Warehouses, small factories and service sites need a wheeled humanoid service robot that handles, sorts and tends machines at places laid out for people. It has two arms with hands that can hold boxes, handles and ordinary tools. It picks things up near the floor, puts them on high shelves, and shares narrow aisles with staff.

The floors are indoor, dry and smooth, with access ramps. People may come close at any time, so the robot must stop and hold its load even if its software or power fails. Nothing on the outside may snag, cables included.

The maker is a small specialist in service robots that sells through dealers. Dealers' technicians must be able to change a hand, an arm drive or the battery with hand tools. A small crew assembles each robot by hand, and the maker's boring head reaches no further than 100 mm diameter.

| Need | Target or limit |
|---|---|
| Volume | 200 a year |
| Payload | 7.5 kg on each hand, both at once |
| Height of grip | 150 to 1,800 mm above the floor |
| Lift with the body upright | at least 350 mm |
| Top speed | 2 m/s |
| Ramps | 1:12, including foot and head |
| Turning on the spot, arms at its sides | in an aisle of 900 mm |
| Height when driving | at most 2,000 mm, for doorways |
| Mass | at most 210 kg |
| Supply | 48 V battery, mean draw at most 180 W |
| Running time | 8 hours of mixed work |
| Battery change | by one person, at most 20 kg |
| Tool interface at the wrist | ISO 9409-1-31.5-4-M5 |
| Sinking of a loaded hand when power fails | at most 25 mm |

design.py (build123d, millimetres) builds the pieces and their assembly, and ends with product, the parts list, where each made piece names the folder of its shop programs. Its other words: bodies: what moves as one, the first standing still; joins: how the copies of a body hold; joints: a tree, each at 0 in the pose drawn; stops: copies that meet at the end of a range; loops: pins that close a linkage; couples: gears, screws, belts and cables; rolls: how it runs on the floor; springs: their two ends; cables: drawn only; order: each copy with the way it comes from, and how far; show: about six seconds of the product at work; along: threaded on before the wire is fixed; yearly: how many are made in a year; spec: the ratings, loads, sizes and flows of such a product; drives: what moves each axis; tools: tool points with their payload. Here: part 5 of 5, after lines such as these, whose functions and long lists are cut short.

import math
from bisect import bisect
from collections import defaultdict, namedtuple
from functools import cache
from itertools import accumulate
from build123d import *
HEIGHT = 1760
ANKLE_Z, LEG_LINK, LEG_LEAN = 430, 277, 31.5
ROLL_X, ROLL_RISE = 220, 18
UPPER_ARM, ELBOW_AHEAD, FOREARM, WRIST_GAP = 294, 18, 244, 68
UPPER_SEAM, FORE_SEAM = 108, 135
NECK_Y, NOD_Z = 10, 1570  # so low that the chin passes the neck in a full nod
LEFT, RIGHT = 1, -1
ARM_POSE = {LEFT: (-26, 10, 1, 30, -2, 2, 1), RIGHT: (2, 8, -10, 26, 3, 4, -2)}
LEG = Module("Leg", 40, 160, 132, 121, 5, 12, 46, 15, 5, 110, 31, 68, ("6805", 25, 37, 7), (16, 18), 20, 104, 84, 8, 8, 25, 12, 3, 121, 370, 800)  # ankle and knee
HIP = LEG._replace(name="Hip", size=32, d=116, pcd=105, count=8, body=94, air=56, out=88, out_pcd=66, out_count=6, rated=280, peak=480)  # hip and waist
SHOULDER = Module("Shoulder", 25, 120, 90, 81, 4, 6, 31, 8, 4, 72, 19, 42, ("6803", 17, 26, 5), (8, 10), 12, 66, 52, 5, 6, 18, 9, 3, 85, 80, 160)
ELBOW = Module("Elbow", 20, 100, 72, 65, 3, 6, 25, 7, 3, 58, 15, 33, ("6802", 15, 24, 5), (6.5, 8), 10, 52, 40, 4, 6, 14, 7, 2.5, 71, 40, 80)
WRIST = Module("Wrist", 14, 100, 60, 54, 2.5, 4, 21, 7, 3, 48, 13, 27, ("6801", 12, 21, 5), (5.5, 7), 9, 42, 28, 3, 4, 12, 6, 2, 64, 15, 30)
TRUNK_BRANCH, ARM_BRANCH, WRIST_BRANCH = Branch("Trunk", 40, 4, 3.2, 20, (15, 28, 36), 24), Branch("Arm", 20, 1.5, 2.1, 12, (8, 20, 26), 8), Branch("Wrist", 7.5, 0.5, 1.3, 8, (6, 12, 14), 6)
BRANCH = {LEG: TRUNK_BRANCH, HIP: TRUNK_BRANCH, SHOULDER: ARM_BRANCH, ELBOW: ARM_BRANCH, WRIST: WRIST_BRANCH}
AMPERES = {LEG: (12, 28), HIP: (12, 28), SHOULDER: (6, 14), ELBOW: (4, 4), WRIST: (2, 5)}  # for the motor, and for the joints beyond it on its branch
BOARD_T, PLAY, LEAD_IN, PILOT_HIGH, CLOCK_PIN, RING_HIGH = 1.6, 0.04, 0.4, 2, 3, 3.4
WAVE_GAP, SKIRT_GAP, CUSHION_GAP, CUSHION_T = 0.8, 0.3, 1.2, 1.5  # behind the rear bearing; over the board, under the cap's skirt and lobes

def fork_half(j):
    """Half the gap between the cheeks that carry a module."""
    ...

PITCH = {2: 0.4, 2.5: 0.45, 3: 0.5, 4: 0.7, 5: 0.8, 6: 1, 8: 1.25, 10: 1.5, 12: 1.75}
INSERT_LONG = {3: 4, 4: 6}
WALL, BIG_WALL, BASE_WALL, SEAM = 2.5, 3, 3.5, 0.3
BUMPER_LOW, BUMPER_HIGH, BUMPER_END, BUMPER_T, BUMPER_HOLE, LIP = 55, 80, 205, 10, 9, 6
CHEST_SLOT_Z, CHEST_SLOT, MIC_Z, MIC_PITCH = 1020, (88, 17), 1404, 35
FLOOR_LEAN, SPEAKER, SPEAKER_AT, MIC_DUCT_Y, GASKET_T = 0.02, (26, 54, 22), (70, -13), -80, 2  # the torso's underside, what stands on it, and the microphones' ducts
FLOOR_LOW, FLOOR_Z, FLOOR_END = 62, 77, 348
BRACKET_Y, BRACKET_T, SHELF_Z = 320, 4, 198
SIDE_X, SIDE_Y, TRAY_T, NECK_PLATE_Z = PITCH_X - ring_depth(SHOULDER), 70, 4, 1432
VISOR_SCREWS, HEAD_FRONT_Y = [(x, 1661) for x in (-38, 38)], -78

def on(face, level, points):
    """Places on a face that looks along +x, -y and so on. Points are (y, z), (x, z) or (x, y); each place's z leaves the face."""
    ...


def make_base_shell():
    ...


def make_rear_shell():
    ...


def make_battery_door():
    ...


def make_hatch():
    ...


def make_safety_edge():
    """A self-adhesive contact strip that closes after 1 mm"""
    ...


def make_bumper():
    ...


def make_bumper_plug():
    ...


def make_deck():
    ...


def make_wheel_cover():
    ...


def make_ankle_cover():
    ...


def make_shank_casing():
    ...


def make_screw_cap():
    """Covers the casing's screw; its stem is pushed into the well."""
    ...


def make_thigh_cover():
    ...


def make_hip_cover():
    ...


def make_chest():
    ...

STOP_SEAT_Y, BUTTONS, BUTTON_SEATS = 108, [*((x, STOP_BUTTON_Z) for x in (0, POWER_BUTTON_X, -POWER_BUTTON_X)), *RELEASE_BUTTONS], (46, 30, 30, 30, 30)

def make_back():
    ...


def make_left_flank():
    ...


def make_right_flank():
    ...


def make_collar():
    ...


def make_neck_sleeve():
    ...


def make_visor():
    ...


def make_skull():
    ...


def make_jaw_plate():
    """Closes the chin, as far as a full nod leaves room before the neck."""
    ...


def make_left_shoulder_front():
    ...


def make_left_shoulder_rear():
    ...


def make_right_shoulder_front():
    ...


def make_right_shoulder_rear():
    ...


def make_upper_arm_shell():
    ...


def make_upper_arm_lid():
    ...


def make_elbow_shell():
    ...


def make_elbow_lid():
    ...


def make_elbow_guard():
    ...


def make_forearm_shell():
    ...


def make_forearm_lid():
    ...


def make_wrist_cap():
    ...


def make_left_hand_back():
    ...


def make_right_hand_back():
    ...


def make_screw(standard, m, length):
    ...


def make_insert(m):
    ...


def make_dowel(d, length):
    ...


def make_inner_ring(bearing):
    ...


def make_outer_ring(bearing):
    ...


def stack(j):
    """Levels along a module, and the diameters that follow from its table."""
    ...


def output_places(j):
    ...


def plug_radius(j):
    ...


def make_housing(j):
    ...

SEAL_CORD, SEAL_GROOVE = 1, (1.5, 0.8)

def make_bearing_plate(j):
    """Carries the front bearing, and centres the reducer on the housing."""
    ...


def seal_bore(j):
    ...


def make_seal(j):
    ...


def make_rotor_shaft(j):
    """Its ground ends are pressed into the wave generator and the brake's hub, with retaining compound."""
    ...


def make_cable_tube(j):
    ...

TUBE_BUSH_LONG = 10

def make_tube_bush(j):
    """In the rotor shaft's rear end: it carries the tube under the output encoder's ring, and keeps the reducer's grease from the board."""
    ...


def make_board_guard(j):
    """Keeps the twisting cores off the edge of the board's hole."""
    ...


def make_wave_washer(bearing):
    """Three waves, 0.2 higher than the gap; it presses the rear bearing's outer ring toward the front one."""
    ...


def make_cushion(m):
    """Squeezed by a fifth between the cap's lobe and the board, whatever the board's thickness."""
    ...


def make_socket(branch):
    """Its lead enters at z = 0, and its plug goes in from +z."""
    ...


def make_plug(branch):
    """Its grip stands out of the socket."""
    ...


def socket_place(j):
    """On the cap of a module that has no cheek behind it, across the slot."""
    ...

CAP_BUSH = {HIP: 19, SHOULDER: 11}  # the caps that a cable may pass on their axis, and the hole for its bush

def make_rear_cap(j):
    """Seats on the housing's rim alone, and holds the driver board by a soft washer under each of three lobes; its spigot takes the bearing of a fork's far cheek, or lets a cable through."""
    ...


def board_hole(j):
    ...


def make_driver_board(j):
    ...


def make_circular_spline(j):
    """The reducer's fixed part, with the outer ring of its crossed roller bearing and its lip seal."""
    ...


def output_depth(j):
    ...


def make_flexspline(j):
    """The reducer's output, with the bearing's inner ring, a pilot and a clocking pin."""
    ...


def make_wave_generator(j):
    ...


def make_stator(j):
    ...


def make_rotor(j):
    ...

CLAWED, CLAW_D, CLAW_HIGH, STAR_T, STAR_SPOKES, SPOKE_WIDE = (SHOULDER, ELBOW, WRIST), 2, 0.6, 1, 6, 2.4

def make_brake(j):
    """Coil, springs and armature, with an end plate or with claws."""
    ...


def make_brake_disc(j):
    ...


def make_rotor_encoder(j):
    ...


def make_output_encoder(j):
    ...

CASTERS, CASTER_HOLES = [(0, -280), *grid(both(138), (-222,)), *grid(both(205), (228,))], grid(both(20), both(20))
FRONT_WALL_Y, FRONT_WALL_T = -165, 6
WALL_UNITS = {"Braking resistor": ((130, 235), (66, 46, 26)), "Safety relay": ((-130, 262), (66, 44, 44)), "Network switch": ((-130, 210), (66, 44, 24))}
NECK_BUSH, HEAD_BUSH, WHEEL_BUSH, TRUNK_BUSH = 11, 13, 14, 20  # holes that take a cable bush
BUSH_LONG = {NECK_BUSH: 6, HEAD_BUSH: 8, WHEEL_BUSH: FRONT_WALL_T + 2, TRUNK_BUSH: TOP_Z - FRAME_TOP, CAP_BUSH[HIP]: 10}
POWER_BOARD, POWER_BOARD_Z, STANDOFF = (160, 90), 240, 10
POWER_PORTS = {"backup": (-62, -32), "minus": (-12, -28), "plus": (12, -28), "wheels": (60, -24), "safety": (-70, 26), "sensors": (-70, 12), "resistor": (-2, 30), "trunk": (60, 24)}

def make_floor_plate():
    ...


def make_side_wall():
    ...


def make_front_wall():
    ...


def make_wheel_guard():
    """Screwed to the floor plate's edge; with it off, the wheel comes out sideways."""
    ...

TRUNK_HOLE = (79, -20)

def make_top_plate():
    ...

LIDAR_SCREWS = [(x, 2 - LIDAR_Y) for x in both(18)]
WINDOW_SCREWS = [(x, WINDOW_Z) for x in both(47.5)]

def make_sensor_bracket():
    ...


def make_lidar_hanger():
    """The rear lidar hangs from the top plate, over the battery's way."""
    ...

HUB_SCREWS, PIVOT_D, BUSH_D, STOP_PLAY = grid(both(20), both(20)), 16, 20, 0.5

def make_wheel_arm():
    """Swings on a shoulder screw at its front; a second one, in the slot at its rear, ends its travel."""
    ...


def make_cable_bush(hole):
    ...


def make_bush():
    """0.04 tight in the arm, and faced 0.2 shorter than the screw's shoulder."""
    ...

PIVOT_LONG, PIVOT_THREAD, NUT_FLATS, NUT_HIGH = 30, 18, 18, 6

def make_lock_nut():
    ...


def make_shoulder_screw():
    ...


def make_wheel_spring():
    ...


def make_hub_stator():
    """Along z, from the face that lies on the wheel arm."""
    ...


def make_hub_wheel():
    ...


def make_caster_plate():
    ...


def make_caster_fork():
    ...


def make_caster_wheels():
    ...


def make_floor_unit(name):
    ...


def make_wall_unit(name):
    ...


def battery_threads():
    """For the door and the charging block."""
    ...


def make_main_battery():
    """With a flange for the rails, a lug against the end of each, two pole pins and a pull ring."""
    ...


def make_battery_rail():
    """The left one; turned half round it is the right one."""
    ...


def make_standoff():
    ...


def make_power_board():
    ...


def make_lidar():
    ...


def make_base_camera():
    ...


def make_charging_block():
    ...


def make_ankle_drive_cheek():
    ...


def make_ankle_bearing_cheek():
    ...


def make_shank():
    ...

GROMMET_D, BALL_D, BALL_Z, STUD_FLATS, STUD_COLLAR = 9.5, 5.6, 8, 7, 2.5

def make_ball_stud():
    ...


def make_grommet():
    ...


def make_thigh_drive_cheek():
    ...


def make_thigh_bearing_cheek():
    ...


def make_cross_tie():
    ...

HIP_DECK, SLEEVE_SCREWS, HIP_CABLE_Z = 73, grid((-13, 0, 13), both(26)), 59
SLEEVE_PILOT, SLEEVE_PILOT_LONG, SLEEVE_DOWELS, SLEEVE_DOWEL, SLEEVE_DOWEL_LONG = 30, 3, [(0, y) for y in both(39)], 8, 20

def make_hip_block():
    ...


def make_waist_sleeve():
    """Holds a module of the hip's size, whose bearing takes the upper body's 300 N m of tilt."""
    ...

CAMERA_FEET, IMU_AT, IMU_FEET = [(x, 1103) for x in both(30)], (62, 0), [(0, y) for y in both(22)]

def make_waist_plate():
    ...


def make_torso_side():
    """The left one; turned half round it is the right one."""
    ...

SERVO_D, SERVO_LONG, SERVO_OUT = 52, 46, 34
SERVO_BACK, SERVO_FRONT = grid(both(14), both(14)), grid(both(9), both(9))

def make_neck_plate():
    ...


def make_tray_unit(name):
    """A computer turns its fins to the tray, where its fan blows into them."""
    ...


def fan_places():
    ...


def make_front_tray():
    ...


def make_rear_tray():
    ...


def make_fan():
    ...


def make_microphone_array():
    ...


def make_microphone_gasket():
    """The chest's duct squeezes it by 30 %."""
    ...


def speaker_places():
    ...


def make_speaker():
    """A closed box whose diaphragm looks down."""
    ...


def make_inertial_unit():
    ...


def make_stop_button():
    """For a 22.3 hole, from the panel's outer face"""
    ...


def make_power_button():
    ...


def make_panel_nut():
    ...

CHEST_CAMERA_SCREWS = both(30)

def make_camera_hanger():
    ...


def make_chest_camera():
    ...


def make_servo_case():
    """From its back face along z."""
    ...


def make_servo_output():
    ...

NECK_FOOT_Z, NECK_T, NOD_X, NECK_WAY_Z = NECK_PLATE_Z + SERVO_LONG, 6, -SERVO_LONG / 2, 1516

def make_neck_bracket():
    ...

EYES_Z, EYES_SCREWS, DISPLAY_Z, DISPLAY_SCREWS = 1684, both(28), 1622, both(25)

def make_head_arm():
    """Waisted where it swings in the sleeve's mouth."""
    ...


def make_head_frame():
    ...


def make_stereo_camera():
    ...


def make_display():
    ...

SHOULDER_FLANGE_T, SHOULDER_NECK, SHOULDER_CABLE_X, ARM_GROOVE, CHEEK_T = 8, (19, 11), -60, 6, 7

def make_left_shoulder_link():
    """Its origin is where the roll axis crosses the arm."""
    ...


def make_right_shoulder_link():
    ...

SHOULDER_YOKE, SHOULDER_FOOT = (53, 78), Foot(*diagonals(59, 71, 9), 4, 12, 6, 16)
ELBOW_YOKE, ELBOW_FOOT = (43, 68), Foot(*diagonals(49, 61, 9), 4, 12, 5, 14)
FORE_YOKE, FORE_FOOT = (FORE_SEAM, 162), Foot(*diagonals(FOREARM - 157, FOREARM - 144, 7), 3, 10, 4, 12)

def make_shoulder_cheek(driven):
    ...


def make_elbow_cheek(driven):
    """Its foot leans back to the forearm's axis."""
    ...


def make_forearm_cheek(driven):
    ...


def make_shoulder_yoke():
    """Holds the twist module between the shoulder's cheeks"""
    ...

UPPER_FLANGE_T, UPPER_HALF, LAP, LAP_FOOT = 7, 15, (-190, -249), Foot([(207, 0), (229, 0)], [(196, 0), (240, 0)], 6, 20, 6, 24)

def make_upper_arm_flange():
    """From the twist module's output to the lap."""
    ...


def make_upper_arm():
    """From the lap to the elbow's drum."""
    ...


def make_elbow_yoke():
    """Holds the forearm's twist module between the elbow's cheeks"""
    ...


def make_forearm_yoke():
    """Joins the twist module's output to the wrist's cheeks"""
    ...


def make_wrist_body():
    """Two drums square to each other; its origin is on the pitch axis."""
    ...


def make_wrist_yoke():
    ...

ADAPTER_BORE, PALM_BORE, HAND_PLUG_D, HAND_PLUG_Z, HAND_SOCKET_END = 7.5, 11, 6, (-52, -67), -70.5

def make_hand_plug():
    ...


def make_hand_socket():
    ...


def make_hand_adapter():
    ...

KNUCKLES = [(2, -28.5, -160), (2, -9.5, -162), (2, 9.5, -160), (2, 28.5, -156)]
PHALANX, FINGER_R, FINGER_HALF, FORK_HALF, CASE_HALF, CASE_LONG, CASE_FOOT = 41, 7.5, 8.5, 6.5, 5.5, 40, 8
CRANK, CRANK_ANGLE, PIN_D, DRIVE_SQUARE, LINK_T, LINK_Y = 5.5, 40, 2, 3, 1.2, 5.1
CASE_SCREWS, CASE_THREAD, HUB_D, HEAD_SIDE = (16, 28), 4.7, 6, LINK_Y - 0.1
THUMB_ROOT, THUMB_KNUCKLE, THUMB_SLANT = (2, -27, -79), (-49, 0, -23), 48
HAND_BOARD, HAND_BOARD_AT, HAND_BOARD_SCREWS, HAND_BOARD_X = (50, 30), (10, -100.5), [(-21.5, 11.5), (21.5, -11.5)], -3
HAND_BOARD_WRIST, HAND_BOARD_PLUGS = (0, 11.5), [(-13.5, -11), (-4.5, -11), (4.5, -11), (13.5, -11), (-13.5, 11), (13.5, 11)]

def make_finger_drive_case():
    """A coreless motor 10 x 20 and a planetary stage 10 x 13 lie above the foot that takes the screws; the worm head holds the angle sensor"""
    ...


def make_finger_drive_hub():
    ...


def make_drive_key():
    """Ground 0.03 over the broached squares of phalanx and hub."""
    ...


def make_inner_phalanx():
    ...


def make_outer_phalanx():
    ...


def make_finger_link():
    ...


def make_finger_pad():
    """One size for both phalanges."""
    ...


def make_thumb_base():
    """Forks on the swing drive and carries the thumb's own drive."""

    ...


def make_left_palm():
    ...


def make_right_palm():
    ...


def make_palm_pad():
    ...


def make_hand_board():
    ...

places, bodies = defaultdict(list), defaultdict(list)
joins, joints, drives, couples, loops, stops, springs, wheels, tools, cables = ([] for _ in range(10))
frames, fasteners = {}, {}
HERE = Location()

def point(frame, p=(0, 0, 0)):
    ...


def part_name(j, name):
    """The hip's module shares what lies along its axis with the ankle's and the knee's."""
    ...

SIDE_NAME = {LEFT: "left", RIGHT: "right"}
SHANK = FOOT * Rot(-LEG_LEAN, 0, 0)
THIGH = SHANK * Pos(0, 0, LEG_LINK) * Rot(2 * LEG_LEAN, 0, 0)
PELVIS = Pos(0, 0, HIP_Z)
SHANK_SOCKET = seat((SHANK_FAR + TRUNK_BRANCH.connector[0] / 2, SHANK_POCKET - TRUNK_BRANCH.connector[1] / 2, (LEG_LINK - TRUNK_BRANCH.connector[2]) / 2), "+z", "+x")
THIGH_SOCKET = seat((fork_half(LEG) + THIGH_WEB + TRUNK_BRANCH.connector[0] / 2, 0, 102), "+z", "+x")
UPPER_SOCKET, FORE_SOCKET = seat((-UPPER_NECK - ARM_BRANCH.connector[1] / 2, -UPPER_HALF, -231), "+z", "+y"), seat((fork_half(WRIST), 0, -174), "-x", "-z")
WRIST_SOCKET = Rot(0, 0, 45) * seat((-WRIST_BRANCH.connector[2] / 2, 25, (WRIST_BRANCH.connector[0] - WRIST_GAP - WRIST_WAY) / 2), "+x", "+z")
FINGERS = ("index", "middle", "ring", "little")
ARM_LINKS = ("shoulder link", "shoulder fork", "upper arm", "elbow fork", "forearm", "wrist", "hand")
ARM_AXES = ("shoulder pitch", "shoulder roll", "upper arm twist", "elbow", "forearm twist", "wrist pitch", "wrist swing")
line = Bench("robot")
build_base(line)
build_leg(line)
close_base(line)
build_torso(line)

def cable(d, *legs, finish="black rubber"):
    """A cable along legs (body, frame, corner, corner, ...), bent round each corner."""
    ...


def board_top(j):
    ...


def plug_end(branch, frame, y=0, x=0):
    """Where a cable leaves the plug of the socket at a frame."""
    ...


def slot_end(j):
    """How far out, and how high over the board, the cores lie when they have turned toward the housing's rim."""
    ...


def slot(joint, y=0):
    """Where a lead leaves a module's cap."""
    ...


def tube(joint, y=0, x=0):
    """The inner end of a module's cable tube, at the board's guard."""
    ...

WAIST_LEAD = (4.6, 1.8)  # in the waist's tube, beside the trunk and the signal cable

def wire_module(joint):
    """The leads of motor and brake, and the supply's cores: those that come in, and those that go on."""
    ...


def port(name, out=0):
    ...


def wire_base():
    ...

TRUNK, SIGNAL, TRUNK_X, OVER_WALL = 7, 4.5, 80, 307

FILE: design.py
def wire_leg():
    """The trunk and the signal cable, side by side."""
    x, relay, inner = TRUNK_X, WALL_UNITS["Safety relay"], THIGH_SOCKET.position.X
    top = (relay[0][0], FRONT_WALL_Y - 20)
    starts = ([port("trunk"), port("trunk", 24), (*port("trunk", 24)[:2], OVER_WALL), (POWER_PORTS["trunk"][0], -150, OVER_WALL)], [(*top, relay[0][1] + relay[1][1] / 2), (*top, OVER_WALL - 4), (-60, -140, OVER_WALL - 4)])
    for d, y, side, start in zip((TRUNK, SIGNAL), (-2.4, 3.6), (RIGHT, LEFT), starts):
        hole, under, (out, rise) = TRUNK_HOLE[1] + y, 290 - 4 * side, slot_end(HIP)
        rim, low, high = fork_half(LEG) - board_top(LEG) - rise, point(SHANK_SOCKET, (0, y, 0)), plug_end(TRUNK_BRANCH, SHANK_SOCKET, y)
        cable(d, ("base", HERE, *start, (x, -90, under), (x, hole, under), (x, hole, 345), (x, y, 385), (x, y, ANKLE_Z)), tube("ankle", y))
        cable(d, slot("ankle", y), ("shank", SHANK, (rim, y, 76), (*low[:2], low[2] - 12), low))
        cable(d, ("shank", SHANK, high, (*high[:2], high[2] + 12), (rim, y, LEG_LINK - 76)), slot("knee", -y))
        cable(d, tube("knee", -y), ("thigh", THIGH, (x, y, 0), (x, y, 60), (inner, y, 90), point(THIGH_SOCKET, (0, y, 0))))
        cable(d, ("thigh", THIGH, plug_end(TRUNK_BRANCH, THIGH_SOCKET, y), (inner, y, 150), (x, y, 180), (x, y, LEG_LINK)), tube("hip", y))
        start = [(rim + 10, y, HIP_CABLE_Z)] if d == TRUNK else [(rim, y, out), (rim, y, HIP_CABLE_Z)]
        over = 1356 + 6 * side  # half a metre, to take up the waist's twist
        cable(d, ("hip", PELVIS, *start, (0, y, HIP_CABLE_Z)), tube("waist", y), ("torso", HERE, (0, y, over), (0, -57, over), (side * 78, -57, over), (side * 78, -57, 1218), (side * 50, -57, 1218)))
    u, v = WAIST_LEAD
    cable(4.5, tube("waist", v, u), ("torso", HERE, (-u, v, 1336), (-u, -57, 1336), (-u, -57, 1253)))


def wire_torso():
    run = lambda d, *spots: cable(d, ("torso", HERE, *spots))
    run(5, (-30, -58, 1203), (-30, -58, 1190))  # converter
    run(4, (20, -44, 1165), (20, 26, 1165))  # motion computer
    run(4, (-20, -44, 1175), (-20, -15, 1175), (-20, -15, 1260), (-20, 18, 1260))  # vision computer
    run(4, (-38, -46, 1210), (-38, 26, 1210))  # bus
    run(4, (30, 45, 1215), (30, 45, 1240))  # network
    for s, place in zip((LEFT, RIGHT), speaker_places()):
        run(3, point(place, (0, 0, SPEAKER[2])), point(place, (0, 0, SPEAKER[2] + 30)), (s * 62, -54, 1095), (s * 62, -54, 1150), (s * 50, -6, 1200), (s * 50, -6, 1288), (s * 50, 18, 1288))
    run(3, (20, -SIDE_Y - TRAY_T, 1395), (20, -20, 1395), (20, -20, 1330), (20, 30, 1330), (20, 30, 1310))  # microphones
    run(3, (*IMU_AT, 1149), (*IMU_AT, 1175), (45, 8, 1175), (45, 26, 1175))  # inertial unit
    run(3, (46, -63, CHEST_SLOT_Z), (58, -63, CHEST_SLOT_Z), (58, -54, 1110), (58, -54, 1150), (45, -10, 1195), (45, -10, 1250), (45, 18, 1250))  # chest camera
    for (x, z), d, to in zip(BUTTONS, (4, 3, 3, 3, 3), (-22, 26, -28, -34, 32)):
        run(d, (x, STOP_SEAT_Y - 35, z), (x, 58, z), (0.8 * x, 50, 1318), (to, -28, 1318), (to, -28, 1245), (to, -46, 1245))
    for x, z in fan_places():
        for aside, colour in ((-0.7, "red plastic"), (0.7, "black plastic")):
            cable(1.2, ("torso", HERE, (x + 9, SIDE_Y + TRAY_T, z + aside), (x + 9, SIDE_Y, z + aside)), finish=colour)
    run(2.5, (10, -46, 1245), (10, -25, 1245), (6.5, NECK_Y, 1380), (6.5, NECK_Y, NECK_PLATE_Z))
    cable(2.5, ("torso", HERE, (-10, -46, 1245), (-10, -25, 1245), (2, NECK_Y, 1380), (2, NECK_Y, NECK_PLATE_Z)), ("neck", HERE, (2, NECK_Y, 1500), (2, NECK_Y, NOD_Z - SERVO_D / 2)))
    for y, z in ((1.5, EYES_Z), (-1.5, DISPLAY_Z + 30)):
        y += NECK_Y
        cable(2.5, ("torso", HERE, (-10, y + 25, 1310), (-10, y + 25, 1335), (-1.5, y, 1380), (-1.5, y, NECK_PLATE_Z)), ("neck", HERE, (-1.5, y, NECK_WAY_Z), (-39, y, NECK_WAY_Z), (-39, y, NOD_Z)),
              ("head", HERE, (40, y, NOD_Z), (40, y - 8, 1645), (0, -50, z), (0, HEAD_FRONT_Y, z)))


def wire_arm(s):
    name = SIDE_NAME[s]
    link, fork, upper, elbow, fore, wrist, hand = (f"{name} {part}" for part in ARM_LINKS)
    pitch, roll, twist, bend, turn, nod, swing = (f"{name} {axis}" for axis in ARM_AXES)
    leg = lambda body, *spots: (body, frames[body + " frame"], *spots)
    cable(4.5, ("torso", HERE, (s * 42, -46, 1236), (s * 42, -26, 1236), (s * 58, 0, 1300)), slot(pitch))
    _, at_pitch, _, _, _ = frames[pitch]
    top = plug_end(ARM_BRANCH, socket_place(SHOULDER), x=2.5)
    cable(4.5, ("torso", at_pitch, top, (top[0], 0, top[2] + 14), (0, 0, top[2] + 14)), tube(pitch),
          leg(link, (s * SHOULDER_CABLE_X, 0, -ROLL_RISE), (s * SHOULDER_CABLE_X, 26, -ROLL_RISE), (s * (SHOULDER_CABLE_X + 6), 37, -3)), slot(roll))
    r, z = plug_radius(ELBOW), -57.5
    cable(4.5, tube(roll), leg(fork, (0, -55, 0), (0, -49, z), (0, -27, z), (-r, -7, z), (-r, 24, z), (r, 24, z), (r, ARM_BRANCH.connector[1] / 2, z)))
    low, high = point(UPPER_SOCKET, (0, 6, 0)), plug_end(ARM_BRANCH, UPPER_SOCKET, 6)
    cable(4.5, tube(twist), leg(upper, (0, 0, -172), (high[0], -7, -172), (*high[:2], high[2] + 7), high))
    cable(4.5, leg(upper, low, (*low[:2], low[2] - 5), (-32, -ELBOW_AHEAD, -252)), slot(bend))
    y = ELBOW_AHEAD + plug_radius(WRIST)
    cable(3, tube(bend), leg(elbow, (45, 0, 0), (41, 15, -46), (20, ELBOW_AHEAD, -47), (0, y, -47), (0, y, WRIST.length + WRIST_BRANCH.connector[2] - FORE_SEAM)))
    outside, coupling = fork_half(WRIST) + 9.3, FORE_SOCKET.position
    cable(3, tube(turn), leg(fore, (0, 0, coupling.Z), (coupling.X - WRIST_BRANCH.connector[2], 0, coupling.Z)))
    cable(3, leg(fore, tuple(coupling), (outside, 0, coupling.Z), (outside, 0, -FOREARM)), tube(nod))
    rim, z = board_top(WRIST) + slot_end(WRIST)[1] - fork_half(WRIST), WRIST_SOCKET.position.Z
    cable(3, slot(nod), leg(wrist, (-rim, 0, z), point(WRIST_SOCKET)))
    cable(3, leg(wrist, plug_end(WRIST_BRANCH, WRIST_SOCKET), (0, rim, z)), slot(swing))
    cable(3, tube(swing), leg(hand, (0, -41, 0), (0, -36, -37), (0, 1.5, -37), (0, 0, HAND_PLUG_Z[0])))
    over = lambda spot, x: (s * x, HAND_BOARD_AT[0] + spot[0], HAND_BOARD_AT[1] + spot[1])
    face = HAND_BOARD_X + BOARD_T
    cable(2.5, leg(hand, (s * 4, 3.7, -68), (s * 12.5, HAND_BOARD_AT[0], -69), over(HAND_BOARD_WRIST, 12.5), over(HAND_BOARD_WRIST, face)))
    for spot, (x, y, z) in zip(HAND_BOARD_PLUGS, KNUCKLES):
        cable(1.2, leg(hand, over(spot, face + 1.5), over(spot, 11.5), (s * 11.5, y, z + CASE_LONG - 1), (s * (x + FINGER_R), y, z + CASE_LONG - 8)))
    thumb, swivel = HAND_BOARD_PLUGS[4:]
    cable(1.2, leg(hand, over(swivel, face + 1.5), over(swivel, 5), (s * 5, THUMB_ROOT[1] + CASE_LONG, THUMB_ROOT[2] - 3)))
    root = frames[name + " thumb base frame"]
    cable(1.2, leg(hand, over(thumb, face + 1.5), over(thumb, 5), (s * 2, -27, -95)), (name + " thumb base", root, (-14, 7, -12)), (name + " thumb base", frames[name + " thumb frame"], (-2, -CASE_HALF - 0.6, CASE_LONG - 9)))


for drive in drives:
    if drive["joint"] + " rotor" in bodies:
        wire_module(drive["joint"])
wire_base()
wire_leg()
wire_torso()
for s in (LEFT, RIGHT):
    wire_arm(s)

# ================================================================ pieces
SILVER, DARK, GRAPHITE, BLACK = "#c9c8d0 paint", "#232327 paint", "#4a4950 paint", "#1a1a1d plastic"
ANODISED, BLACK_ANODISED, POWDER = "aluminium", "#2b2b30 paint", "#33353a paint"
HARD_ALLOY, ALLOY, SHEET_ALLOY, STEEL, SHELL = "aluminium 7075-T6", "aluminium 6061-T6", "aluminium 5052-H32", "mild steel S235", "PC-ABS"
pieces = {}


def made(material, finish, *names):
    pieces.update({name: {"folder": name.lower().replace(" ", "_"), "material": material, "finish": finish} for name in names})


def bought(name, sold_as, grams, finish, threads=(), **more):
    pieces[name] = {"bought": sold_as, "grams": grams, "finish": finish, **({"threads": list(threads)} if threads else {}), **more}


def threads(spots, m, depth, male=False, pitch=None):
    return [{"male": male, "d": m, "pitch": pitch or PITCH[m], "from": point(p), "to": point(p, (0, 0, -depth))} for p in spots]


made(SHELL, SILVER, "Base shell", "Rear shell", "Battery door", "Hatch", "Thigh cover", "Chest", "Back", "Collar", "Skull", "Left shoulder front", "Left shoulder rear", "Right shoulder front", "Right shoulder rear",
     "Upper arm shell", "Upper arm lid", "Elbow shell", "Elbow lid", "Forearm shell", "Forearm lid", "Wrist cap", "Left hand back", "Right hand back")
made(SHELL, GRAPHITE, "Deck", "Wheel cover", "Ankle cover", "Shank casing", "Hip cover")
made(SHELL, DARK, "Left flank", "Right flank")
made("PC", "#141418 plastic", "Visor")
made("ABS", BLACK, "Jaw plate")
made("rubber CR", "black rubber", "Bumper", "Neck sleeve", "Elbow guard", "Palm pad", "Finger pad")
made(STEEL, POWDER, "Floor plate", "Side wall", "Front wall", "Wheel guard", "Top plate", "Sensor bracket", "Lidar hanger")
made("spring steel", "steel", "Wheel spring")
made("stainless spring steel 301", "stainless steel", "Finger link")
made("steel C45", "steel", "Drive key")
made(SHEET_ALLOY, ANODISED, "Front tray", "Rear tray", "Camera hanger", "Head frame")
made(ALLOY, ANODISED, "Battery rail", "Wheel arm", "Waist plate", "Torso side", "Neck plate", "Neck bracket", "Head arm")
made(ALLOY, BLACK_ANODISED, "Cross tie", "Waist sleeve")
made(HARD_ALLOY, ANODISED, "Shank", "Thigh drive cheek", "Thigh bearing cheek", "Shoulder drive cheek", "Shoulder bearing cheek", "Shoulder yoke", "Elbow drive cheek",
     "Elbow bearing cheek", "Elbow yoke", "Forearm yoke", "Forearm drive cheek", "Forearm bearing cheek", "Wrist yoke", "Upper arm flange", "Hand adapter", "Left palm", "Right palm", "Inner phalanx", "Outer phalanx")
made(HARD_ALLOY, BLACK_ANODISED, "Ankle drive cheek", "Ankle bearing cheek", "Hip block", "Left shoulder link", "Right shoulder link", "Upper arm", "Wrist body", "Thumb base")
pieces["Thumb phalanx"] = {**pieces["Inner phalanx"], "finish": BLACK_ANODISED}
made("FR4", "green plastic", "Power board", "Hand board")

# The drums leave no room for a stock housing: each reducer is a slim unit, made to order round the flexspline of its size
# grams: circular spline, flexspline, wave generator, stator, rotor, brake; watts of the motor
CATALOGUE = {LEG: (2200, 1100, 450, 1250, 360, 420, 500), HIP: (1750, 850, 300, 900, 260, 300, 400), SHOULDER: (640, 300, 100, 300, 90, 100, 250), ELBOW: (350, 160, 50, 150, 45, 40, 150), WRIST: (220, 95, 30, 80, 25, 20, 70)}
for j, (circular, flex, wave, stator, magnets, brake, watts) in CATALOGUE.items():
    made(ALLOY, ANODISED, f"{j.name} housing", f"{j.name} bearing plate", part_name(j, "cable tube"))
    made(ALLOY, BLACK_ANODISED, f"{j.name} rear cap")
    made("alloy steel 42CrMo4", "blackened steel", part_name(j, "rotor shaft"))
    made("FR4", "green plastic", f"{j.name} driver board")
    reducer = f"high-torque strain wave reducer size {j.size}, {j.ratio}:1, slim unit with crossed roller bearing and lip seal"
    bought(f"{j.name} circular spline", reducer, circular, "blackened steel")
    bought(f"{j.name} flexspline", reducer, flex, "blackened steel", threads(output_places(j), j.out_m, output_depth(j)))
    bought(f"{j.name} wave generator", reducer, wave, "steel")
    motor = f"frameless torque motor {stack(j).stator} x {j.stack}, 48 V {watts} W {AMPERES[j][0]} A"
    bought(f"{j.name} stator", motor, stator, "copper")
    bought(f"{j.name} rotor", motor, magnets, "steel")
    kind = "claw brake with slipping star wheel" if j in CLAWED else "brake"
    for part, grams in (("brake", brake), ("brake disc", brake // 8)):
        bought(f"{j.name} {part}", f"spring-applied {kind} {stack(j).pocket_d - 1} x {j.brake}, 48 V 0.7 W held at a third of its voltage, {j.peak / j.ratio:.1f} N m", grams, "blackened steel")
    bought(part_name(j, "rotor encoder"), f"magnetic pole ring {stack(j).end_d + 16}", j.size // 3, BLACK)
    bought(part_name(j, "output encoder"), f"magnetic nonius ring {stack(j).end_d + 7}", j.size // 7, BLACK)
    bought(part_name(j, "tube bush"), f"PTFE-lined plain bush {j.tube[1]} x {j.shaft_bore} x {TUBE_BUSH_LONG}", j.shaft_bore / 5, "bronze")
    bought(part_name(j, "board guard"), f"nylon insulating bush for a hole of {board_hole(j):g}", 0.2, "white plastic", material="PA6")
    bought(f"Wave washer {j.bearing[0]}", f"wave washer for a bearing of {j.bearing[2]}, 30 N", 0.2, "steel", material="spring steel", flexible=True)
    bought(f"Cushion M{j.cap_m:g}", f"silicone washer M{j.cap_m:g} x {CUSHION_T}", 0.05, "white plastic", material="silicone")
    for part in ("socket", "plug"):
        bought(f"{BRANCH[j].name} {part}", f"keyed latching cable connector 60 V {BRANCH[j].fuse:g} A with {BRANCH[j].contacts} further contacts", round(math.prod(BRANCH[j].connector) / 1000, 1), BLACK)
    pieces[f"{j.name} seal"] = {"bought": f"ORING {seal_bore(j):g}x{SEAL_CORD}"}
    pieces.update({f"Bearing {j.bearing[0]} {part} ring": {"bought": f"BEARING {j.bearing[0]}"} for part in ("inner", "outer")})

pieces.update({name: {"bought": f"{standard} M{m}x{length}", "finish": "blackened steel"} for name, (standard, m, length) in fasteners.items()})
pieces.update({f"Insert M{m}": {"bought": f"INSERT M{m}x{long}"} for m, long in INSERT_LONG.items()})
pieces.update({f"Pin {PIN_D}x{long}": {"bought": f"ISO2338 {PIN_D}x{long}"} for long in (6, 16)})
HUB_MOTOR, CASTER, SERVO = "geared hub motor 10.5 inch 48 V 500 W with encoder and brake", "twin-wheel swivel caster 48, 100 kg", "servo actuator 52 x 46, 48 V 30 W, 4 N m, 100:1"
FINGER_DRIVE = "coreless gear motor 10 mm, 12 V 3 W, 640:1, 1.5 N m, with self-locking worm head and angle sensor"
bought("Hub motor stator", HUB_MOTOR, 3200, "aluminium", threads(on("-z", 0, HUB_SCREWS), 8, 16))
bought("Hub motor wheel", HUB_MOTOR, 3000, "black rubber")
bought("Caster plate", CASTER, 110, "zinc steel", threads(on("+z", FLOOR_LOW, CASTER_HOLES), 5, 6))
bought("Caster fork", CASTER, 190, "blackened steel")
bought("Caster wheels", CASTER, 130, BLACK)
for hole in BUSH_LONG:
    bought(f"Cable bush {hole}", f"rubber cable bush for a hole of {hole}", 1, "black rubber", material="rubber CR")
for foot in (SHOULDER_FOOT, LAP_FOOT, ELBOW_FOOT, FORE_FOOT):
    bought(f"Dowel {foot.dowel}x{foot.dowel_long}", f"hardened dowel pin ISO 8734 {foot.dowel} x {foot.dowel_long}", foot.dowel - 2.5, "steel")
bought(f"Dowel {SLEEVE_DOWEL}x{SLEEVE_DOWEL_LONG}", f"hardened dowel pin ISO 8734 {SLEEVE_DOWEL} x {SLEEVE_DOWEL_LONG}", 8, "steel")
bought("Ball stud", f"ball stud M4 with ball {BALL_D}", 2, "zinc steel", threads([HERE], 4, INSERT_LONG[4], True))
bought("Grommet", f"rubber snap grommet for a ball of {BALL_D} and a hole of {GROMMET_D}", 0.7, "black rubber", material="rubber EPDM")
bought("Safety edge", "safety contact strip 4 x 6 with 8k2 end resistor, self-adhesive", 20, "black rubber", material="rubber EPDM")
bought("Microphone gasket", f"self-adhesive foam ring 3 x 6 x {GASKET_T}", 0.02, BLACK, material="foam")
for part in ("plug", "socket"):
    bought(f"Hand {part}", "keyed round blind-mate connector 60 V 2 A, five poles", 1.5, BLACK)
bought("Bumper plug", f"rubber blanking plug for a hole of {BUMPER_HOLE}", 0.6, "black rubber", material="rubber CR")
bought("Screw cap", "rubber cover cap 26 with stem", 1.5, "#4a4950 plastic", material="rubber EPDM")
pieces["Lock nut"] = {"bought": "ISO4035 M12", "finish": "zinc steel"}
bought("Bush", f"sintered bronze bush {PIVOT_D} x {BUSH_D} x {PIVOT_LONG}", 25, "bronze")
bought("Shoulder screw", f"shoulder screw ISO 7379 {PIVOT_D} x {PIVOT_LONG} M12", 90, "blackened steel", threads([HERE], 12, PIVOT_THREAD, True))
bought("Standoff", f"hexagon spacer M3 x {STANDOFF}, male and female", 2, "brass", [*threads([HERE], 3, 5, True), *threads(on("+z", STANDOFF, [(0, 0)]), 3, 7)])
bought("Main battery", "lithium iron phosphate battery 48 V 32 Ah with blind-mate plug, charging port, switching protection board and thermistor", 15500, "#2b3a55 paint", threads(battery_threads(), 4, 9))
bought("Backup battery", "lithium iron phosphate battery 48 V 3 Ah with 0.5 A charger, 10 A fuse, switching protection board and thermistor", 1600, "#2b3a55 paint")
bought("Contactor", "DC contactor 48 V 100 A with mirror contact, 12 V coil 2 W", 190, BLACK)
bought("Main fuse", "fuse holder 58 V with fuses of 80 A and 10 A", 80, BLACK)
bought("Battery socket", "blind-mate socket 60 V 100 A with signal pins, floating in its housing", 120, BLACK)
bought("Braking resistor", "braking resistor 5 ohm 100 W in aluminium case, with thermal cut-out contact 120 C", 240, "aluminium")
bought("Safety relay", "safety controller 12 V 2 W with inputs for stop, edges and fields, monitored reset, feedback loop, precharge output and two-channel 48 V 4 A output", 220, "#d8b400 plastic")
bought("Network switch", "Ethernet switch 12 V 2 W, four ports with 12 V out", 110, BLACK)
bought("Wheel drive", "two-axis servo drive 48 V 2 x 15 A with two-channel safe torque off, and brake outputs with a supply and a release input of their own", 420, "aluminium")
bought("Lidar", "planar lidar 12 V 2 W with Ethernet and two field outputs", 130, BLACK, threads(on("-z", SHELF_Z, LIDAR_SCREWS), 3, 7))
bought("Base camera", "obstacle depth camera 124 x 29, 12 V 2 W with Ethernet", 130, "#26262b plastic", threads(on("+y", 0, [(x, 0) for x, _ in WINDOW_SCREWS]), 4, 8))
bought("Charging block", "charging contact block 60 V 10 A with fuse, blocking diode and docking beacon sensor", 190, BLACK)
bought("Chest camera", "depth camera 92 x 21, 5 V 2 W", 65, BLACK, threads(on("+y", 0, [(x, 0) for x in CHEST_CAMERA_SCREWS]), 3, 6))
bought("Stereo camera", "stereo camera 88 x 20, 5 V 2 W", 55, BLACK, threads(on("+y", 0, [(x, 0) for x in EYES_SCREWS]), 3, 6))
bought("Display", "round display 4 inch, 5 V 2 W", 85, BLACK, threads(on("+y", 0, [(x, 0) for x in DISPLAY_SCREWS]), 3, 6))
bought("Vision computer", "embedded vision computer 12 V 50 W with heat sink", 750, "aluminium")
bought("Motion computer", "embedded motion computer 12 V 25 W with heat sink", 600, "aluminium")
bought("Converter", "DC converter 48 V to 12 V 150 W", 260, "aluminium")
bought("Bus hub", "power and bus distribution block 48 V 40 A with a fuse for each branch", 180, BLACK)
bought("Speaker", "speaker box 12 V 2.5 W with amplifier and self-adhesive gasket", 35, BLACK)
bought("Fan", "fan 60 x 15, 12 V 2 W", 40, BLACK)
bought("Microphone array", "four-microphone array 5 V", 15, "green paint")
bought("Inertial unit", "inertial measuring unit 5 V", 20, "aluminium")
bought("Stop button", "emergency stop button 22 mm, two break contacts", 45, "#c0281e plastic", threads(on("+z", -1, [(0, 0)]), 22, 12, True, 1))
for name, kind in (("Power button", "latching push button 22 mm, two poles"), ("Reset button", "momentary push button 22 mm"), ("Release button", "momentary push button 22 mm, 48 V 3 A")):
    bought(name, kind, 30, "stainless steel", threads(on("+z", -1, [(0, 0)]), 22, 12, True, 1))
bought("Panel nut", "panel nut M22 x 1", 3, BLACK, threads(on("+z", -BIG_WALL, [(0, 0)]), 22, 5, pitch=1))
bought("Neck servo case", SERVO, 230, BLACK, threads(on("-z", 0, SERVO_BACK), 3, 8))
bought("Neck servo output", SERVO, 40, "aluminium", threads(on("+z", SERVO_LONG, SERVO_FRONT), 3, 7))
bought("Finger drive case", FINGER_DRIVE, 28, "blackened steel", threads(on("-x", -CASE_FOOT, [(0, z) for z in CASE_SCREWS]), 2, CASE_THREAD))
bought("Finger drive hub", FINGER_DRIVE, 2, "brass")

GRIP = [f"{side} {digit}" for side in SIDE_NAME.values() for digit in (*FINGERS, "thumb")]
both_arms = lambda **moves: {f"{name} {axis}": moves[word] - angle for s, name in SIDE_NAME.items() for axis, angle in zip(ARM_AXES, ARM_POSE[s]) if (word := axis.replace(" ", "_")) in moves}
SHOW = [
    {"move": {"roll": 400, **both_arms(shoulder_pitch=10, shoulder_roll=16, elbow=60), "neck pitch": 15}, "seconds": 1.2},
    {"move": {"ankle": 30, "knee": 60, "hip": -5, **both_arms(shoulder_pitch=50, shoulder_roll=16, upper_arm_twist=-10, elbow=45, wrist_pitch=-20, wrist_swing=15)}, "seconds": 1.5},
    {"move": {digit: -5 if "thumb" in digit else 20 for digit in GRIP}, "seconds": 0.5},
    {"move": {"ankle": -15, "knee": -30, "hip": 15, "neck pitch": 0, **both_arms(shoulder_pitch=35, elbow=85, wrist_pitch=-30, wrist_swing=0)}, "seconds": 1.3},
    {"move": {"waist": 70, "neck yaw": 20, **both_arms(shoulder_pitch=75, elbow=35, forearm_twist=30)}, "seconds": 1.2},
    {"move": {**{digit: 0 for digit in GRIP}, "left thumb swing": 70, "right thumb swing": 70}, "seconds": 0.5},
]
held = {drive["joint"]: 0 for drive in drives if "wheel" not in drive["joint"]}
for beat in SHOW:
    held = beat["move"] = {**held, **beat["move"]}


def placed(piece, name):
    return [place * piece for place in places[name]]


if __name__ == "__main__":
    assembly = Compound(children=[
        *placed(make_floor_plate(), "Floor plate"),  # Floor plate
        *placed(make_side_wall(), "Side wall"),  # Side wall
        *placed(make_front_wall(), "Front wall"),  # Front wall
        *placed(make_wheel_guard(), "Wheel guard"),  # Wheel guard
        *placed(make_cable_bush(WHEEL_BUSH), "Cable bush 14"),  # Cable bush 14
        *placed(make_caster_wheels(), "Caster wheels"),  # Caster wheels
        *placed(make_caster_plate(), "Caster plate"),  # Caster plate
        *placed(make_caster_fork(), "Caster fork"),  # Caster fork
        *placed(make_screw("ISO4762", 5, 20), "Cap screw M5x20"),  # Cap screw M5x20
        *placed(make_wheel_arm(), "Wheel arm"),  # Wheel arm
        *placed(make_bush(), "Bush"),  # Bush
        *placed(make_screw("ISO4762", 12, 16), "Cap screw M12x16"),  # Cap screw M12x16
        *placed(make_hub_stator(), "Hub motor stator"),  # Hub motor stator
        *placed(make_hub_wheel(), "Hub motor wheel"),  # Hub motor wheel
        *placed(make_screw("ISO4762", 8, 40), "Cap screw M8x40"),  # Cap screw M8x40
        *placed(make_shoulder_screw(), "Shoulder screw"),  # Shoulder screw
        *placed(make_lock_nut(), "Lock nut"),  # Lock nut
        *placed(make_wheel_spring(), "Wheel spring"),  # Wheel spring
        *placed(make_floor_unit("Backup battery"), "Backup battery"),  # Backup battery
        *placed(make_screw("ISO4762", 5, 12), "Cap screw M5x12"),  # Cap screw M5x12
        *placed(make_floor_unit("Contactor"), "Contactor"),  # Contactor
        *placed(make_floor_unit("Main fuse"), "Main fuse"),  # Main fuse
        *placed(make_floor_unit("Battery socket"), "Battery socket"),  # Battery socket
        *placed(make_floor_unit("Wheel drive"), "Wheel drive"),  # Wheel drive
        *placed(make_battery_rail(), "Battery rail"),  # Battery rail

        *placed(make_screw("ISO4762", 5, 25), "Cap screw M5x25"),  # Cap screw M5x25
        *placed(make_wall_unit("Braking resistor"), "Braking resistor"),  # Braking resistor
        *placed(make_screw("ISO4762", 4, 8), "Cap screw M4x8"),  # Cap screw M4x8
        *placed(make_wall_unit("Safety relay"), "Safety relay"),  # Safety relay
        *placed(make_wall_unit("Network switch"), "Network switch"),  # Network switch
        *placed(make_standoff(), "Standoff"),  # Standoff
        *placed(make_power_board(), "Power board"),  # Power board
        *placed(make_screw("ISO4762", 3, 6), "Cap screw M3x6"),  # Cap screw M3x6
        *placed(make_top_plate(), "Top plate"),  # Top plate
        *placed(make_cable_bush(TRUNK_BUSH), "Cable bush 20"),  # Cable bush 20
        *placed(make_cable_bush(CAP_BUSH[HIP]), "Cable bush 19"),  # Cable bush 19
        *placed(make_lidar_hanger(), "Lidar hanger"),  # Lidar hanger
        *placed(make_lidar(), "Lidar"),  # Lidar
        *placed(make_screw("ISO4762", 3, 10), "Cap screw M3x10"),  # Cap screw M3x10
        *placed(make_screw("ISO7380", 6, 16), "Button screw M6x16"),  # Button screw M6x16
        *placed(make_screw("ISO4762", 6, 25), "Cap screw M6x25"),  # Cap screw M6x25
        *placed(make_shank(), "Shank"),  # Shank
        *placed(make_housing(LEG), "Leg housing"),  # Leg housing
        *placed(make_wave_washer(LEG.bearing), "Wave washer 6805"),  # Wave washer 6805
        *placed(make_stator(LEG), "Leg stator"),  # Leg stator
        *placed(make_rotor_shaft(LEG), "Leg rotor shaft"),  # Leg rotor shaft
        *placed(make_rotor(LEG), "Leg rotor"),  # Leg rotor
        *placed(make_tube_bush(LEG), "Leg tube bush"),  # Leg tube bush
        *placed(make_outer_ring(LEG.bearing), "Bearing 6805 outer ring"),  # Bearing 6805 outer ring
        *placed(make_inner_ring(LEG.bearing), "Bearing 6805 inner ring"),  # Bearing 6805 inner ring
        *placed(make_bearing_plate(LEG), "Leg bearing plate"),  # Leg bearing plate
        *placed(make_seal(LEG), "Leg seal"),  # Leg seal
        *placed(make_flexspline(LEG), "Leg flexspline"),  # Leg flexspline
        *placed(make_wave_generator(LEG), "Leg wave generator"),  # Leg wave generator
        *placed(make_circular_spline(LEG), "Leg circular spline"),  # Leg circular spline
        *placed(make_screw("ISO4762", 4, 20), "Cap screw M4x20"),  # Cap screw M4x20
        *placed(make_brake_disc(LEG), "Leg brake disc"),  # Leg brake disc
        *placed(make_brake(LEG), "Leg brake"),  # Leg brake
        *placed(make_screw("ISO4762", 3, 12), "Cap screw M3x12"),  # Cap screw M3x12
        *placed(make_rotor_encoder(LEG), "Leg rotor encoder"),  # Leg rotor encoder
        *placed(make_cable_tube(LEG), "Leg cable tube"),  # Leg cable tube
        *placed(make_output_encoder(LEG), "Leg output encoder"),  # Leg output encoder
        *placed(make_driver_board(LEG), "Leg driver board"),  # Leg driver board
        *placed(make_board_guard(LEG), "Leg board guard"),  # Leg board guard
        *placed(make_cushion(3), "Cushion M3"),  # Cushion M3
        *placed(make_rear_cap(LEG), "Leg rear cap"),  # Leg rear cap
        *placed(make_socket(TRUNK_BRANCH), "Trunk socket"),  # Trunk socket
        *placed(make_screw("ISO4762", 5, 30), "Cap screw M5x30"),  # Cap screw M5x30
        *placed(make_plug(TRUNK_BRANCH), "Trunk plug"),  # Trunk plug
        *placed(make_shank_casing(), "Shank casing"),  # Shank casing
        *placed(make_screw("ISO7380", 4, 8), "Button screw M4x8"),  # Button screw M4x8
        *placed(make_screw_cap(), "Screw cap"),  # Screw cap
        *placed(make_ankle_drive_cheek(), "Ankle drive cheek"),  # Ankle drive cheek
        *placed(make_screw("ISO4762", 8, 25), "Cap screw M8x25"),  # Cap screw M8x25
        *placed(make_ankle_bearing_cheek(), "Ankle bearing cheek"),  # Ankle bearing cheek
        *placed(make_hip_block(), "Hip block"),  # Hip block
        *placed(make_housing(HIP), "Hip housing"),  # Hip housing
        *placed(make_stator(HIP), "Hip stator"),  # Hip stator
        *placed(make_rotor(HIP), "Hip rotor"),  # Hip rotor
        *placed(make_bearing_plate(HIP), "Hip bearing plate"),  # Hip bearing plate
        *placed(make_seal(HIP), "Hip seal"),  # Hip seal
        *placed(make_flexspline(HIP), "Hip flexspline"),  # Hip flexspline
        *placed(make_wave_generator(HIP), "Hip wave generator"),  # Hip wave generator
        *placed(make_circular_spline(HIP), "Hip circular spline"),  # Hip circular spline
        *placed(make_brake_disc(HIP), "Hip brake disc"),  # Hip brake disc
        *placed(make_brake(HIP), "Hip brake"),  # Hip brake
        *placed(make_driver_board(HIP), "Hip driver board"),  # Hip driver board
        *placed(make_rear_cap(HIP), "Hip rear cap"),  # Hip rear cap
        *placed(make_hip_cover(), "Hip cover"),  # Hip cover
        *placed(make_screw("ISO7380", 3, 8), "Button screw M3x8"),  # Button screw M3x8
        *placed(make_waist_sleeve(), "Waist sleeve"),  # Waist sleeve
        *placed(make_dowel(SLEEVE_DOWEL, SLEEVE_DOWEL_LONG), "Dowel 8x20"),  # Dowel 8x20
        *placed(make_screw("ISO4762", 6, 18), "Cap screw M6x18"),  # Cap screw M6x18
        *placed(make_thigh_drive_cheek(), "Thigh drive cheek"),  # Thigh drive cheek
        *placed(make_cross_tie(), "Cross tie"),  # Cross tie
        *placed(make_screw("ISO4762", 8, 30), "Cap screw M8x30"),  # Cap screw M8x30
        *placed(make_thigh_bearing_cheek(), "Thigh bearing cheek"),  # Thigh bearing cheek
        *placed(make_thigh_cover(), "Thigh cover"),  # Thigh cover
        *placed(make_insert(4), "Insert M4"),  # Insert M4
        *placed(make_grommet(), "Grommet"),  # Grommet
        *placed(make_ball_stud(), "Ball stud"),  # Ball stud
        *placed(make_ankle_cover(), "Ankle cover"),  # Ankle cover
        *placed(make_screw("ISO7380", 4, 10), "Button screw M4x10"),  # Button screw M4x10
        *placed(make_deck(), "Deck"),  # Deck
        *placed(make_screw("ISO4762", 4, 18), "Cap screw M4x18"),  # Cap screw M4x18
        *placed(make_sensor_bracket(), "Sensor bracket"),  # Sensor bracket
        *placed(make_base_camera(), "Base camera"),  # Base camera
        *placed(make_screw("ISO4762", 4, 10), "Cap screw M4x10"),  # Cap screw M4x10
        *placed(make_hatch(), "Hatch"),  # Hatch
        *placed(make_base_shell(), "Base shell"),  # Base shell
        *placed(make_safety_edge(), "Safety edge"),  # Safety edge
        *placed(make_bumper(), "Bumper"),  # Bumper
        *placed(make_bumper_plug(), "Bumper plug"),  # Bumper plug
        *placed(make_rear_shell(), "Rear shell"),  # Rear shell
        *placed(make_wheel_cover(), "Wheel cover"),  # Wheel cover
        *placed(make_main_battery(), "Main battery"),  # Main battery
        *placed(make_charging_block(), "Charging block"),  # Charging block
        *placed(make_battery_door(), "Battery door"),  # Battery door
        *placed(make_waist_plate(), "Waist plate"),  # Waist plate
        *placed(make_inertial_unit(), "Inertial unit"),  # Inertial unit
        *placed(make_torso_side(), "Torso side"),  # Torso side
        *placed(make_screw("ISO4762", 6, 20), "Cap screw M6x20"),  # Cap screw M6x20
        *placed(make_neck_plate(), "Neck plate"),  # Neck plate
        *placed(make_servo_case(), "Neck servo case"),  # Neck servo case
        *placed(make_servo_output(), "Neck servo output"),  # Neck servo output
        *placed(make_screw("ISO4762", 3, 16), "Cap screw M3x16"),  # Cap screw M3x16
        *placed(make_neck_bracket(), "Neck bracket"),  # Neck bracket
        *placed(make_cable_bush(NECK_BUSH), "Cable bush 11"),  # Cable bush 11
        *placed(make_head_arm(), "Head arm"),  # Head arm
        *placed(make_cable_bush(HEAD_BUSH), "Cable bush 13"),  # Cable bush 13
        *placed(make_screw("ISO4762", 3, 14), "Cap screw M3x14"),  # Cap screw M3x14
        *placed(make_neck_sleeve(), "Neck sleeve"),  # Neck sleeve
        *placed(make_collar(), "Collar"),  # Collar
        *placed(make_screw("ISO4762", 4, 16), "Cap screw M4x16"),  # Cap screw M4x16
        *placed(make_head_frame(), "Head frame"),  # Head frame
        *placed(make_stereo_camera(), "Stereo camera"),  # Stereo camera
        *placed(make_display(), "Display"),  # Display
        *placed(make_visor(), "Visor"),  # Visor
        *placed(make_insert(3), "Insert M3"),  # Insert M3
        *placed(make_jaw_plate(), "Jaw plate"),  # Jaw plate
        *placed(make_skull(), "Skull"),  # Skull
        *placed(make_front_tray(), "Front tray"),  # Front tray
        *placed(make_tray_unit("Converter"), "Converter"),  # Converter
        *placed(make_tray_unit("Bus hub"), "Bus hub"),  # Bus hub
        *placed(make_speaker(), "Speaker"),  # Speaker
        *placed(make_microphone_array(), "Microphone array"),  # Microphone array
        *placed(make_microphone_gasket(), "Microphone gasket"),  # Microphone gasket
        *placed(make_screw("ISO4762", 3, 5), "Cap screw M3x5"),  # Cap screw M3x5
        *placed(make_camera_hanger(), "Camera hanger"),  # Camera hanger
        *placed(make_chest_camera(), "Chest camera"),  # Chest camera
        *placed(make_screw("ISO7380", 3, 6), "Button screw M3x6"),  # Button screw M3x6
        *placed(make_chest(), "Chest"),  # Chest
        *placed(make_rear_tray(), "Rear tray"),  # Rear tray
        *placed(make_tray_unit("Vision computer"), "Vision computer"),  # Vision computer
        *placed(make_tray_unit("Motion computer"), "Motion computer"),  # Motion computer
        *placed(make_fan(), "Fan"),  # Fan
        *placed(make_housing(SHOULDER), "Shoulder housing"),  # Shoulder housing
        *placed(make_wave_washer(SHOULDER.bearing), "Wave washer 6803"),  # Wave washer 6803
        *placed(make_stator(SHOULDER), "Shoulder stator"),  # Shoulder stator
        *placed(make_rotor_shaft(SHOULDER), "Shoulder rotor shaft"),  # Shoulder rotor shaft
        *placed(make_rotor(SHOULDER), "Shoulder rotor"),  # Shoulder rotor
        *placed(make_tube_bush(SHOULDER), "Shoulder tube bush"),  # Shoulder tube bush
        *placed(make_outer_ring(SHOULDER.bearing), "Bearing 6803 outer ring"),  # Bearing 6803 outer ring
        *placed(make_inner_ring(SHOULDER.bearing), "Bearing 6803 inner ring"),  # Bearing 6803 inner ring
        *placed(make_bearing_plate(SHOULDER), "Shoulder bearing plate"),  # Shoulder bearing plate
        *placed(make_seal(SHOULDER), "Shoulder seal"),  # Shoulder seal
        *placed(make_flexspline(SHOULDER), "Shoulder flexspline"),  # Shoulder flexspline
        *placed(make_wave_generator(SHOULDER), "Shoulder wave generator"),  # Shoulder wave generator
        *placed(make_circular_spline(SHOULDER), "Shoulder circular spline"),  # Shoulder circular spline
        *placed(make_brake_disc(SHOULDER), "Shoulder brake disc"),  # Shoulder brake disc
        *placed(make_brake(SHOULDER), "Shoulder brake"),  # Shoulder brake
        *placed(make_rotor_encoder(SHOULDER), "Shoulder rotor encoder"),  # Shoulder rotor encoder
        *placed(make_cable_tube(SHOULDER), "Shoulder cable tube"),  # Shoulder cable tube
        *placed(make_output_encoder(SHOULDER), "Shoulder output encoder"),  # Shoulder output encoder
        *placed(make_driver_board(SHOULDER), "Shoulder driver board"),  # Shoulder driver board
        *placed(make_board_guard(SHOULDER), "Shoulder board guard"),  # Shoulder board guard
        *placed(make_rear_cap(SHOULDER), "Shoulder rear cap"),  # Shoulder rear cap
        *placed(make_socket(ARM_BRANCH), "Arm socket"),  # Arm socket
        *placed(make_plug(ARM_BRANCH), "Arm plug"),  # Arm plug
        *placed(make_left_flank(), "Left flank"),  # Left flank
        *placed(make_left_shoulder_link(), "Left shoulder link"),  # Left shoulder link
        *placed(make_screw("ISO4762", 5, 16), "Cap screw M5x16"),  # Cap screw M5x16
        *placed(make_shoulder_yoke(), "Shoulder yoke"),  # Shoulder yoke
        *placed(make_housing(ELBOW), "Elbow housing"),  # Elbow housing
        *placed(make_wave_washer(ELBOW.bearing), "Wave washer 6802"),  # Wave washer 6802
        *placed(make_stator(ELBOW), "Elbow stator"),  # Elbow stator
        *placed(make_rotor_shaft(ELBOW), "Elbow rotor shaft"),  # Elbow rotor shaft
        *placed(make_rotor(ELBOW), "Elbow rotor"),  # Elbow rotor
        *placed(make_tube_bush(ELBOW), "Elbow tube bush"),  # Elbow tube bush
        *placed(make_outer_ring(ELBOW.bearing), "Bearing 6802 outer ring"),  # Bearing 6802 outer ring
        *placed(make_inner_ring(ELBOW.bearing), "Bearing 6802 inner ring"),  # Bearing 6802 inner ring
        *placed(make_bearing_plate(ELBOW), "Elbow bearing plate"),  # Elbow bearing plate
        *placed(make_seal(ELBOW), "Elbow seal"),  # Elbow seal
        *placed(make_flexspline(ELBOW), "Elbow flexspline"),  # Elbow flexspline
        *placed(make_wave_generator(ELBOW), "Elbow wave generator"),  # Elbow wave generator
        *placed(make_circular_spline(ELBOW), "Elbow circular spline"),  # Elbow circular spline
        *placed(make_screw("ISO4762", 2.5, 10), "Cap screw M2.5x10"),  # Cap screw M2.5x10
        *placed(make_brake_disc(ELBOW), "Elbow brake disc"),  # Elbow brake disc
        *placed(make_brake(ELBOW), "Elbow brake"),  # Elbow brake
        *placed(make_screw("ISO4762", 2.5, 8), "Cap screw M2.5x8"),  # Cap screw M2.5x8
        *placed(make_rotor_encoder(ELBOW), "Elbow rotor encoder"),  # Elbow rotor encoder
        *placed(make_cable_tube(ELBOW), "Elbow cable tube"),  # Elbow cable tube
        *placed(make_output_encoder(ELBOW), "Elbow output encoder"),  # Elbow output encoder
        *placed(make_driver_board(ELBOW), "Elbow driver board"),  # Elbow driver board
        *placed(make_board_guard(ELBOW), "Elbow board guard"),  # Elbow board guard
        *placed(make_cushion(2.5), "Cushion M2.5"),  # Cushion M2.5
        *placed(make_rear_cap(ELBOW), "Elbow rear cap"),  # Elbow rear cap
        *placed(make_upper_arm_flange(), "Upper arm flange"),  # Upper arm flange
        *placed(make_dowel(6, 24), "Dowel 6x24"),  # Dowel 6x24
        *placed(make_upper_arm(), "Upper arm"),  # Upper arm
        *placed(make_elbow_cheek(driven=True), "Elbow drive cheek"),  # Elbow drive cheek
        *placed(make_screw("ISO7380", 4, 16), "Button screw M4x16"),  # Button screw M4x16
        *placed(make_elbow_yoke(), "Elbow yoke"),  # Elbow yoke
        *placed(make_screw("ISO4762", 4, 12), "Cap screw M4x12"),  # Cap screw M4x12
        *placed(make_dowel(5, 14), "Dowel 5x14"),  # Dowel 5x14
        *placed(make_elbow_cheek(driven=False), "Elbow bearing cheek"),  # Elbow bearing cheek
        *placed(make_housing(WRIST), "Wrist housing"),  # Wrist housing
        *placed(make_wave_washer(WRIST.bearing), "Wave washer 6801"),  # Wave washer 6801
        *placed(make_stator(WRIST), "Wrist stator"),  # Wrist stator
        *placed(make_rotor_shaft(WRIST), "Wrist rotor shaft"),  # Wrist rotor shaft
        *placed(make_rotor(WRIST), "Wrist rotor"),  # Wrist rotor
        *placed(make_tube_bush(WRIST), "Wrist tube bush"),  # Wrist tube bush
        *placed(make_outer_ring(WRIST.bearing), "Bearing 6801 outer ring"),  # Bearing 6801 outer ring
        *placed(make_inner_ring(WRIST.bearing), "Bearing 6801 inner ring"),  # Bearing 6801 inner ring
        *placed(make_bearing_plate(WRIST), "Wrist bearing plate"),  # Wrist bearing plate
        *placed(make_seal(WRIST), "Wrist seal"),  # Wrist seal
        *placed(make_flexspline(WRIST), "Wrist flexspline"),  # Wrist flexspline
        *placed(make_wave_generator(WRIST), "Wrist wave generator"),  # Wrist wave generator
        *placed(make_circular_spline(WRIST), "Wrist circular spline"),  # Wrist circular spline
        *placed(make_screw("ISO4762", 2, 10), "Cap screw M2x10"),  # Cap screw M2x10
        *placed(make_brake_disc(WRIST), "Wrist brake disc"),  # Wrist brake disc
        *placed(make_brake(WRIST), "Wrist brake"),  # Wrist brake
        *placed(make_screw("ISO4762", 2, 8), "Cap screw M2x8"),  # Cap screw M2x8
        *placed(make_rotor_encoder(WRIST), "Wrist rotor encoder"),  # Wrist rotor encoder
        *placed(make_cable_tube(WRIST), "Wrist cable tube"),  # Wrist cable tube
        *placed(make_output_encoder(WRIST), "Wrist output encoder"),  # Wrist output encoder
        *placed(make_driver_board(WRIST), "Wrist driver board"),  # Wrist driver board
        *placed(make_board_guard(WRIST), "Wrist board guard"),  # Wrist board guard
        *placed(make_cushion(2), "Cushion M2"),  # Cushion M2
        *placed(make_rear_cap(WRIST), "Wrist rear cap"),  # Wrist rear cap
        *placed(make_socket(WRIST_BRANCH), "Wrist socket"),  # Wrist socket
        *placed(make_screw("ISO4762", 2.5, 16), "Cap screw M2.5x16"),  # Cap screw M2.5x16
        *placed(make_plug(WRIST_BRANCH), "Wrist plug"),  # Wrist plug
        *placed(make_forearm_yoke(), "Forearm yoke"),  # Forearm yoke
        *placed(make_wrist_body(), "Wrist body"),  # Wrist body
        *placed(make_forearm_cheek(driven=True), "Forearm drive cheek"),  # Forearm drive cheek
        *placed(make_dowel(4, 12), "Dowel 4x12"),  # Dowel 4x12
        *placed(make_screw("ISO7380", 3, 12), "Button screw M3x12"),  # Button screw M3x12
        *placed(make_forearm_cheek(driven=False), "Forearm bearing cheek"),  # Forearm bearing cheek
        *placed(make_wrist_yoke(), "Wrist yoke"),  # Wrist yoke
        *placed(make_wrist_cap(), "Wrist cap"),  # Wrist cap
        *placed(make_hand_adapter(), "Hand adapter"),  # Hand adapter
        *placed(make_hand_plug(), "Hand plug"),  # Hand plug
        *placed(make_hand_socket(), "Hand socket"),  # Hand socket
        *placed(make_screw("ISO7380", 5, 10), "Button screw M5x10"),  # Button screw M5x10
        *placed(make_left_palm(), "Left palm"),  # Left palm
        *placed(make_finger_drive_case(), "Finger drive case"),  # Finger drive case
        *placed(make_finger_drive_hub(), "Finger drive hub"),  # Finger drive hub
        *placed(make_outer_phalanx(), "Outer phalanx"),  # Outer phalanx
        *placed(make_dowel(2, 6), "Pin 2x6"),  # Pin 2x6
        *placed(make_finger_link(), "Finger link"),  # Finger link
        *placed(make_finger_pad(), "Finger pad"),  # Finger pad
        *placed(make_inner_phalanx(), "Inner phalanx"),  # Inner phalanx
        *placed(make_drive_key(), "Drive key"),  # Drive key
        *placed(make_dowel(2, 16), "Pin 2x16"),  # Pin 2x16
        *placed(make_screw("ISO4762", 2, 6), "Cap screw M2x6"),  # Cap screw M2x6
        *placed(make_thumb_base(), "Thumb base"),  # Thumb base
        *placed(make_inner_phalanx(), "Thumb phalanx"),  # Thumb phalanx
        *placed(make_hand_board(), "Hand board"),  # Hand board
        *placed(make_left_hand_back(), "Left hand back"),  # Left hand back
        *placed(make_palm_pad(), "Palm pad"),  # Palm pad
        *placed(make_forearm_shell(), "Forearm shell"),  # Forearm shell
        *placed(make_forearm_lid(), "Forearm lid"),  # Forearm lid
        *placed(make_screw("ISO4762", 3, 25), "Cap screw M3x25"),  # Cap screw M3x25
        *placed(make_elbow_guard(), "Elbow guard"),  # Elbow guard
        *placed(make_elbow_shell(), "Elbow shell"),  # Elbow shell
        *placed(make_elbow_lid(), "Elbow lid"),  # Elbow lid
        *placed(make_screw("ISO4762", 3, 30), "Cap screw M3x30"),  # Cap screw M3x30
        *placed(make_upper_arm_shell(), "Upper arm shell"),  # Upper arm shell
        *placed(make_upper_arm_lid(), "Upper arm lid"),  # Upper arm lid
        *placed(make_shoulder_cheek(driven=True), "Shoulder drive cheek"),  # Shoulder drive cheek
        *placed(make_screw("ISO7380", 5, 16), "Button screw M5x16"),  # Button screw M5x16
        *placed(make_dowel(6, 16), "Dowel 6x16"),  # Dowel 6x16
        *placed(make_shoulder_cheek(driven=False), "Shoulder bearing cheek"),  # Shoulder bearing cheek
        *placed(make_left_shoulder_front(), "Left shoulder front"),  # Left shoulder front
        *placed(make_left_shoulder_rear(), "Left shoulder rear"),  # Left shoulder rear
        *placed(make_right_flank(), "Right flank"),  # Right flank
        *placed(make_right_shoulder_link(), "Right shoulder link"),  # Right shoulder link
        *placed(make_right_palm(), "Right palm"),  # Right palm
        *placed(make_right_hand_back(), "Right hand back"),  # Right hand back
        *placed(make_right_shoulder_front(), "Right shoulder front"),  # Right shoulder front
        *placed(make_right_shoulder_rear(), "Right shoulder rear"),  # Right shoulder rear
        *placed(make_back(), "Back"),  # Back
        *placed(make_stop_button(), "Stop button"),  # Stop button
        *placed(make_panel_nut(), "Panel nut"),  # Panel nut
        *placed(make_power_button(), "Power button"),  # Power button
        *placed(make_power_button(), "Reset button"),  # Reset button
        *placed(make_power_button(), "Release button"),  # Release button
    ])

product = {
    "name": "Wheeled humanoid service robot",
    "yearly": 200,
    "pieces": pieces,
    "bodies": dict(bodies),
    "joins": joins,
    "joints": joints,
    "drives": drives,
    "couples": couples,
    "loops": loops,
    "stops": stops,
    "springs": springs,
    "rolls": {"along": [0, -1, 0], "wheels": wheels},
    "tools": tools,
    "cables": cables,
    "order": line.steps,
    "show": SHOW,
    "spec": {"size": [None, None, HEIGHT], "grams": 186000, "volts": 48, "watts": 180, "run_hours": 8},
}
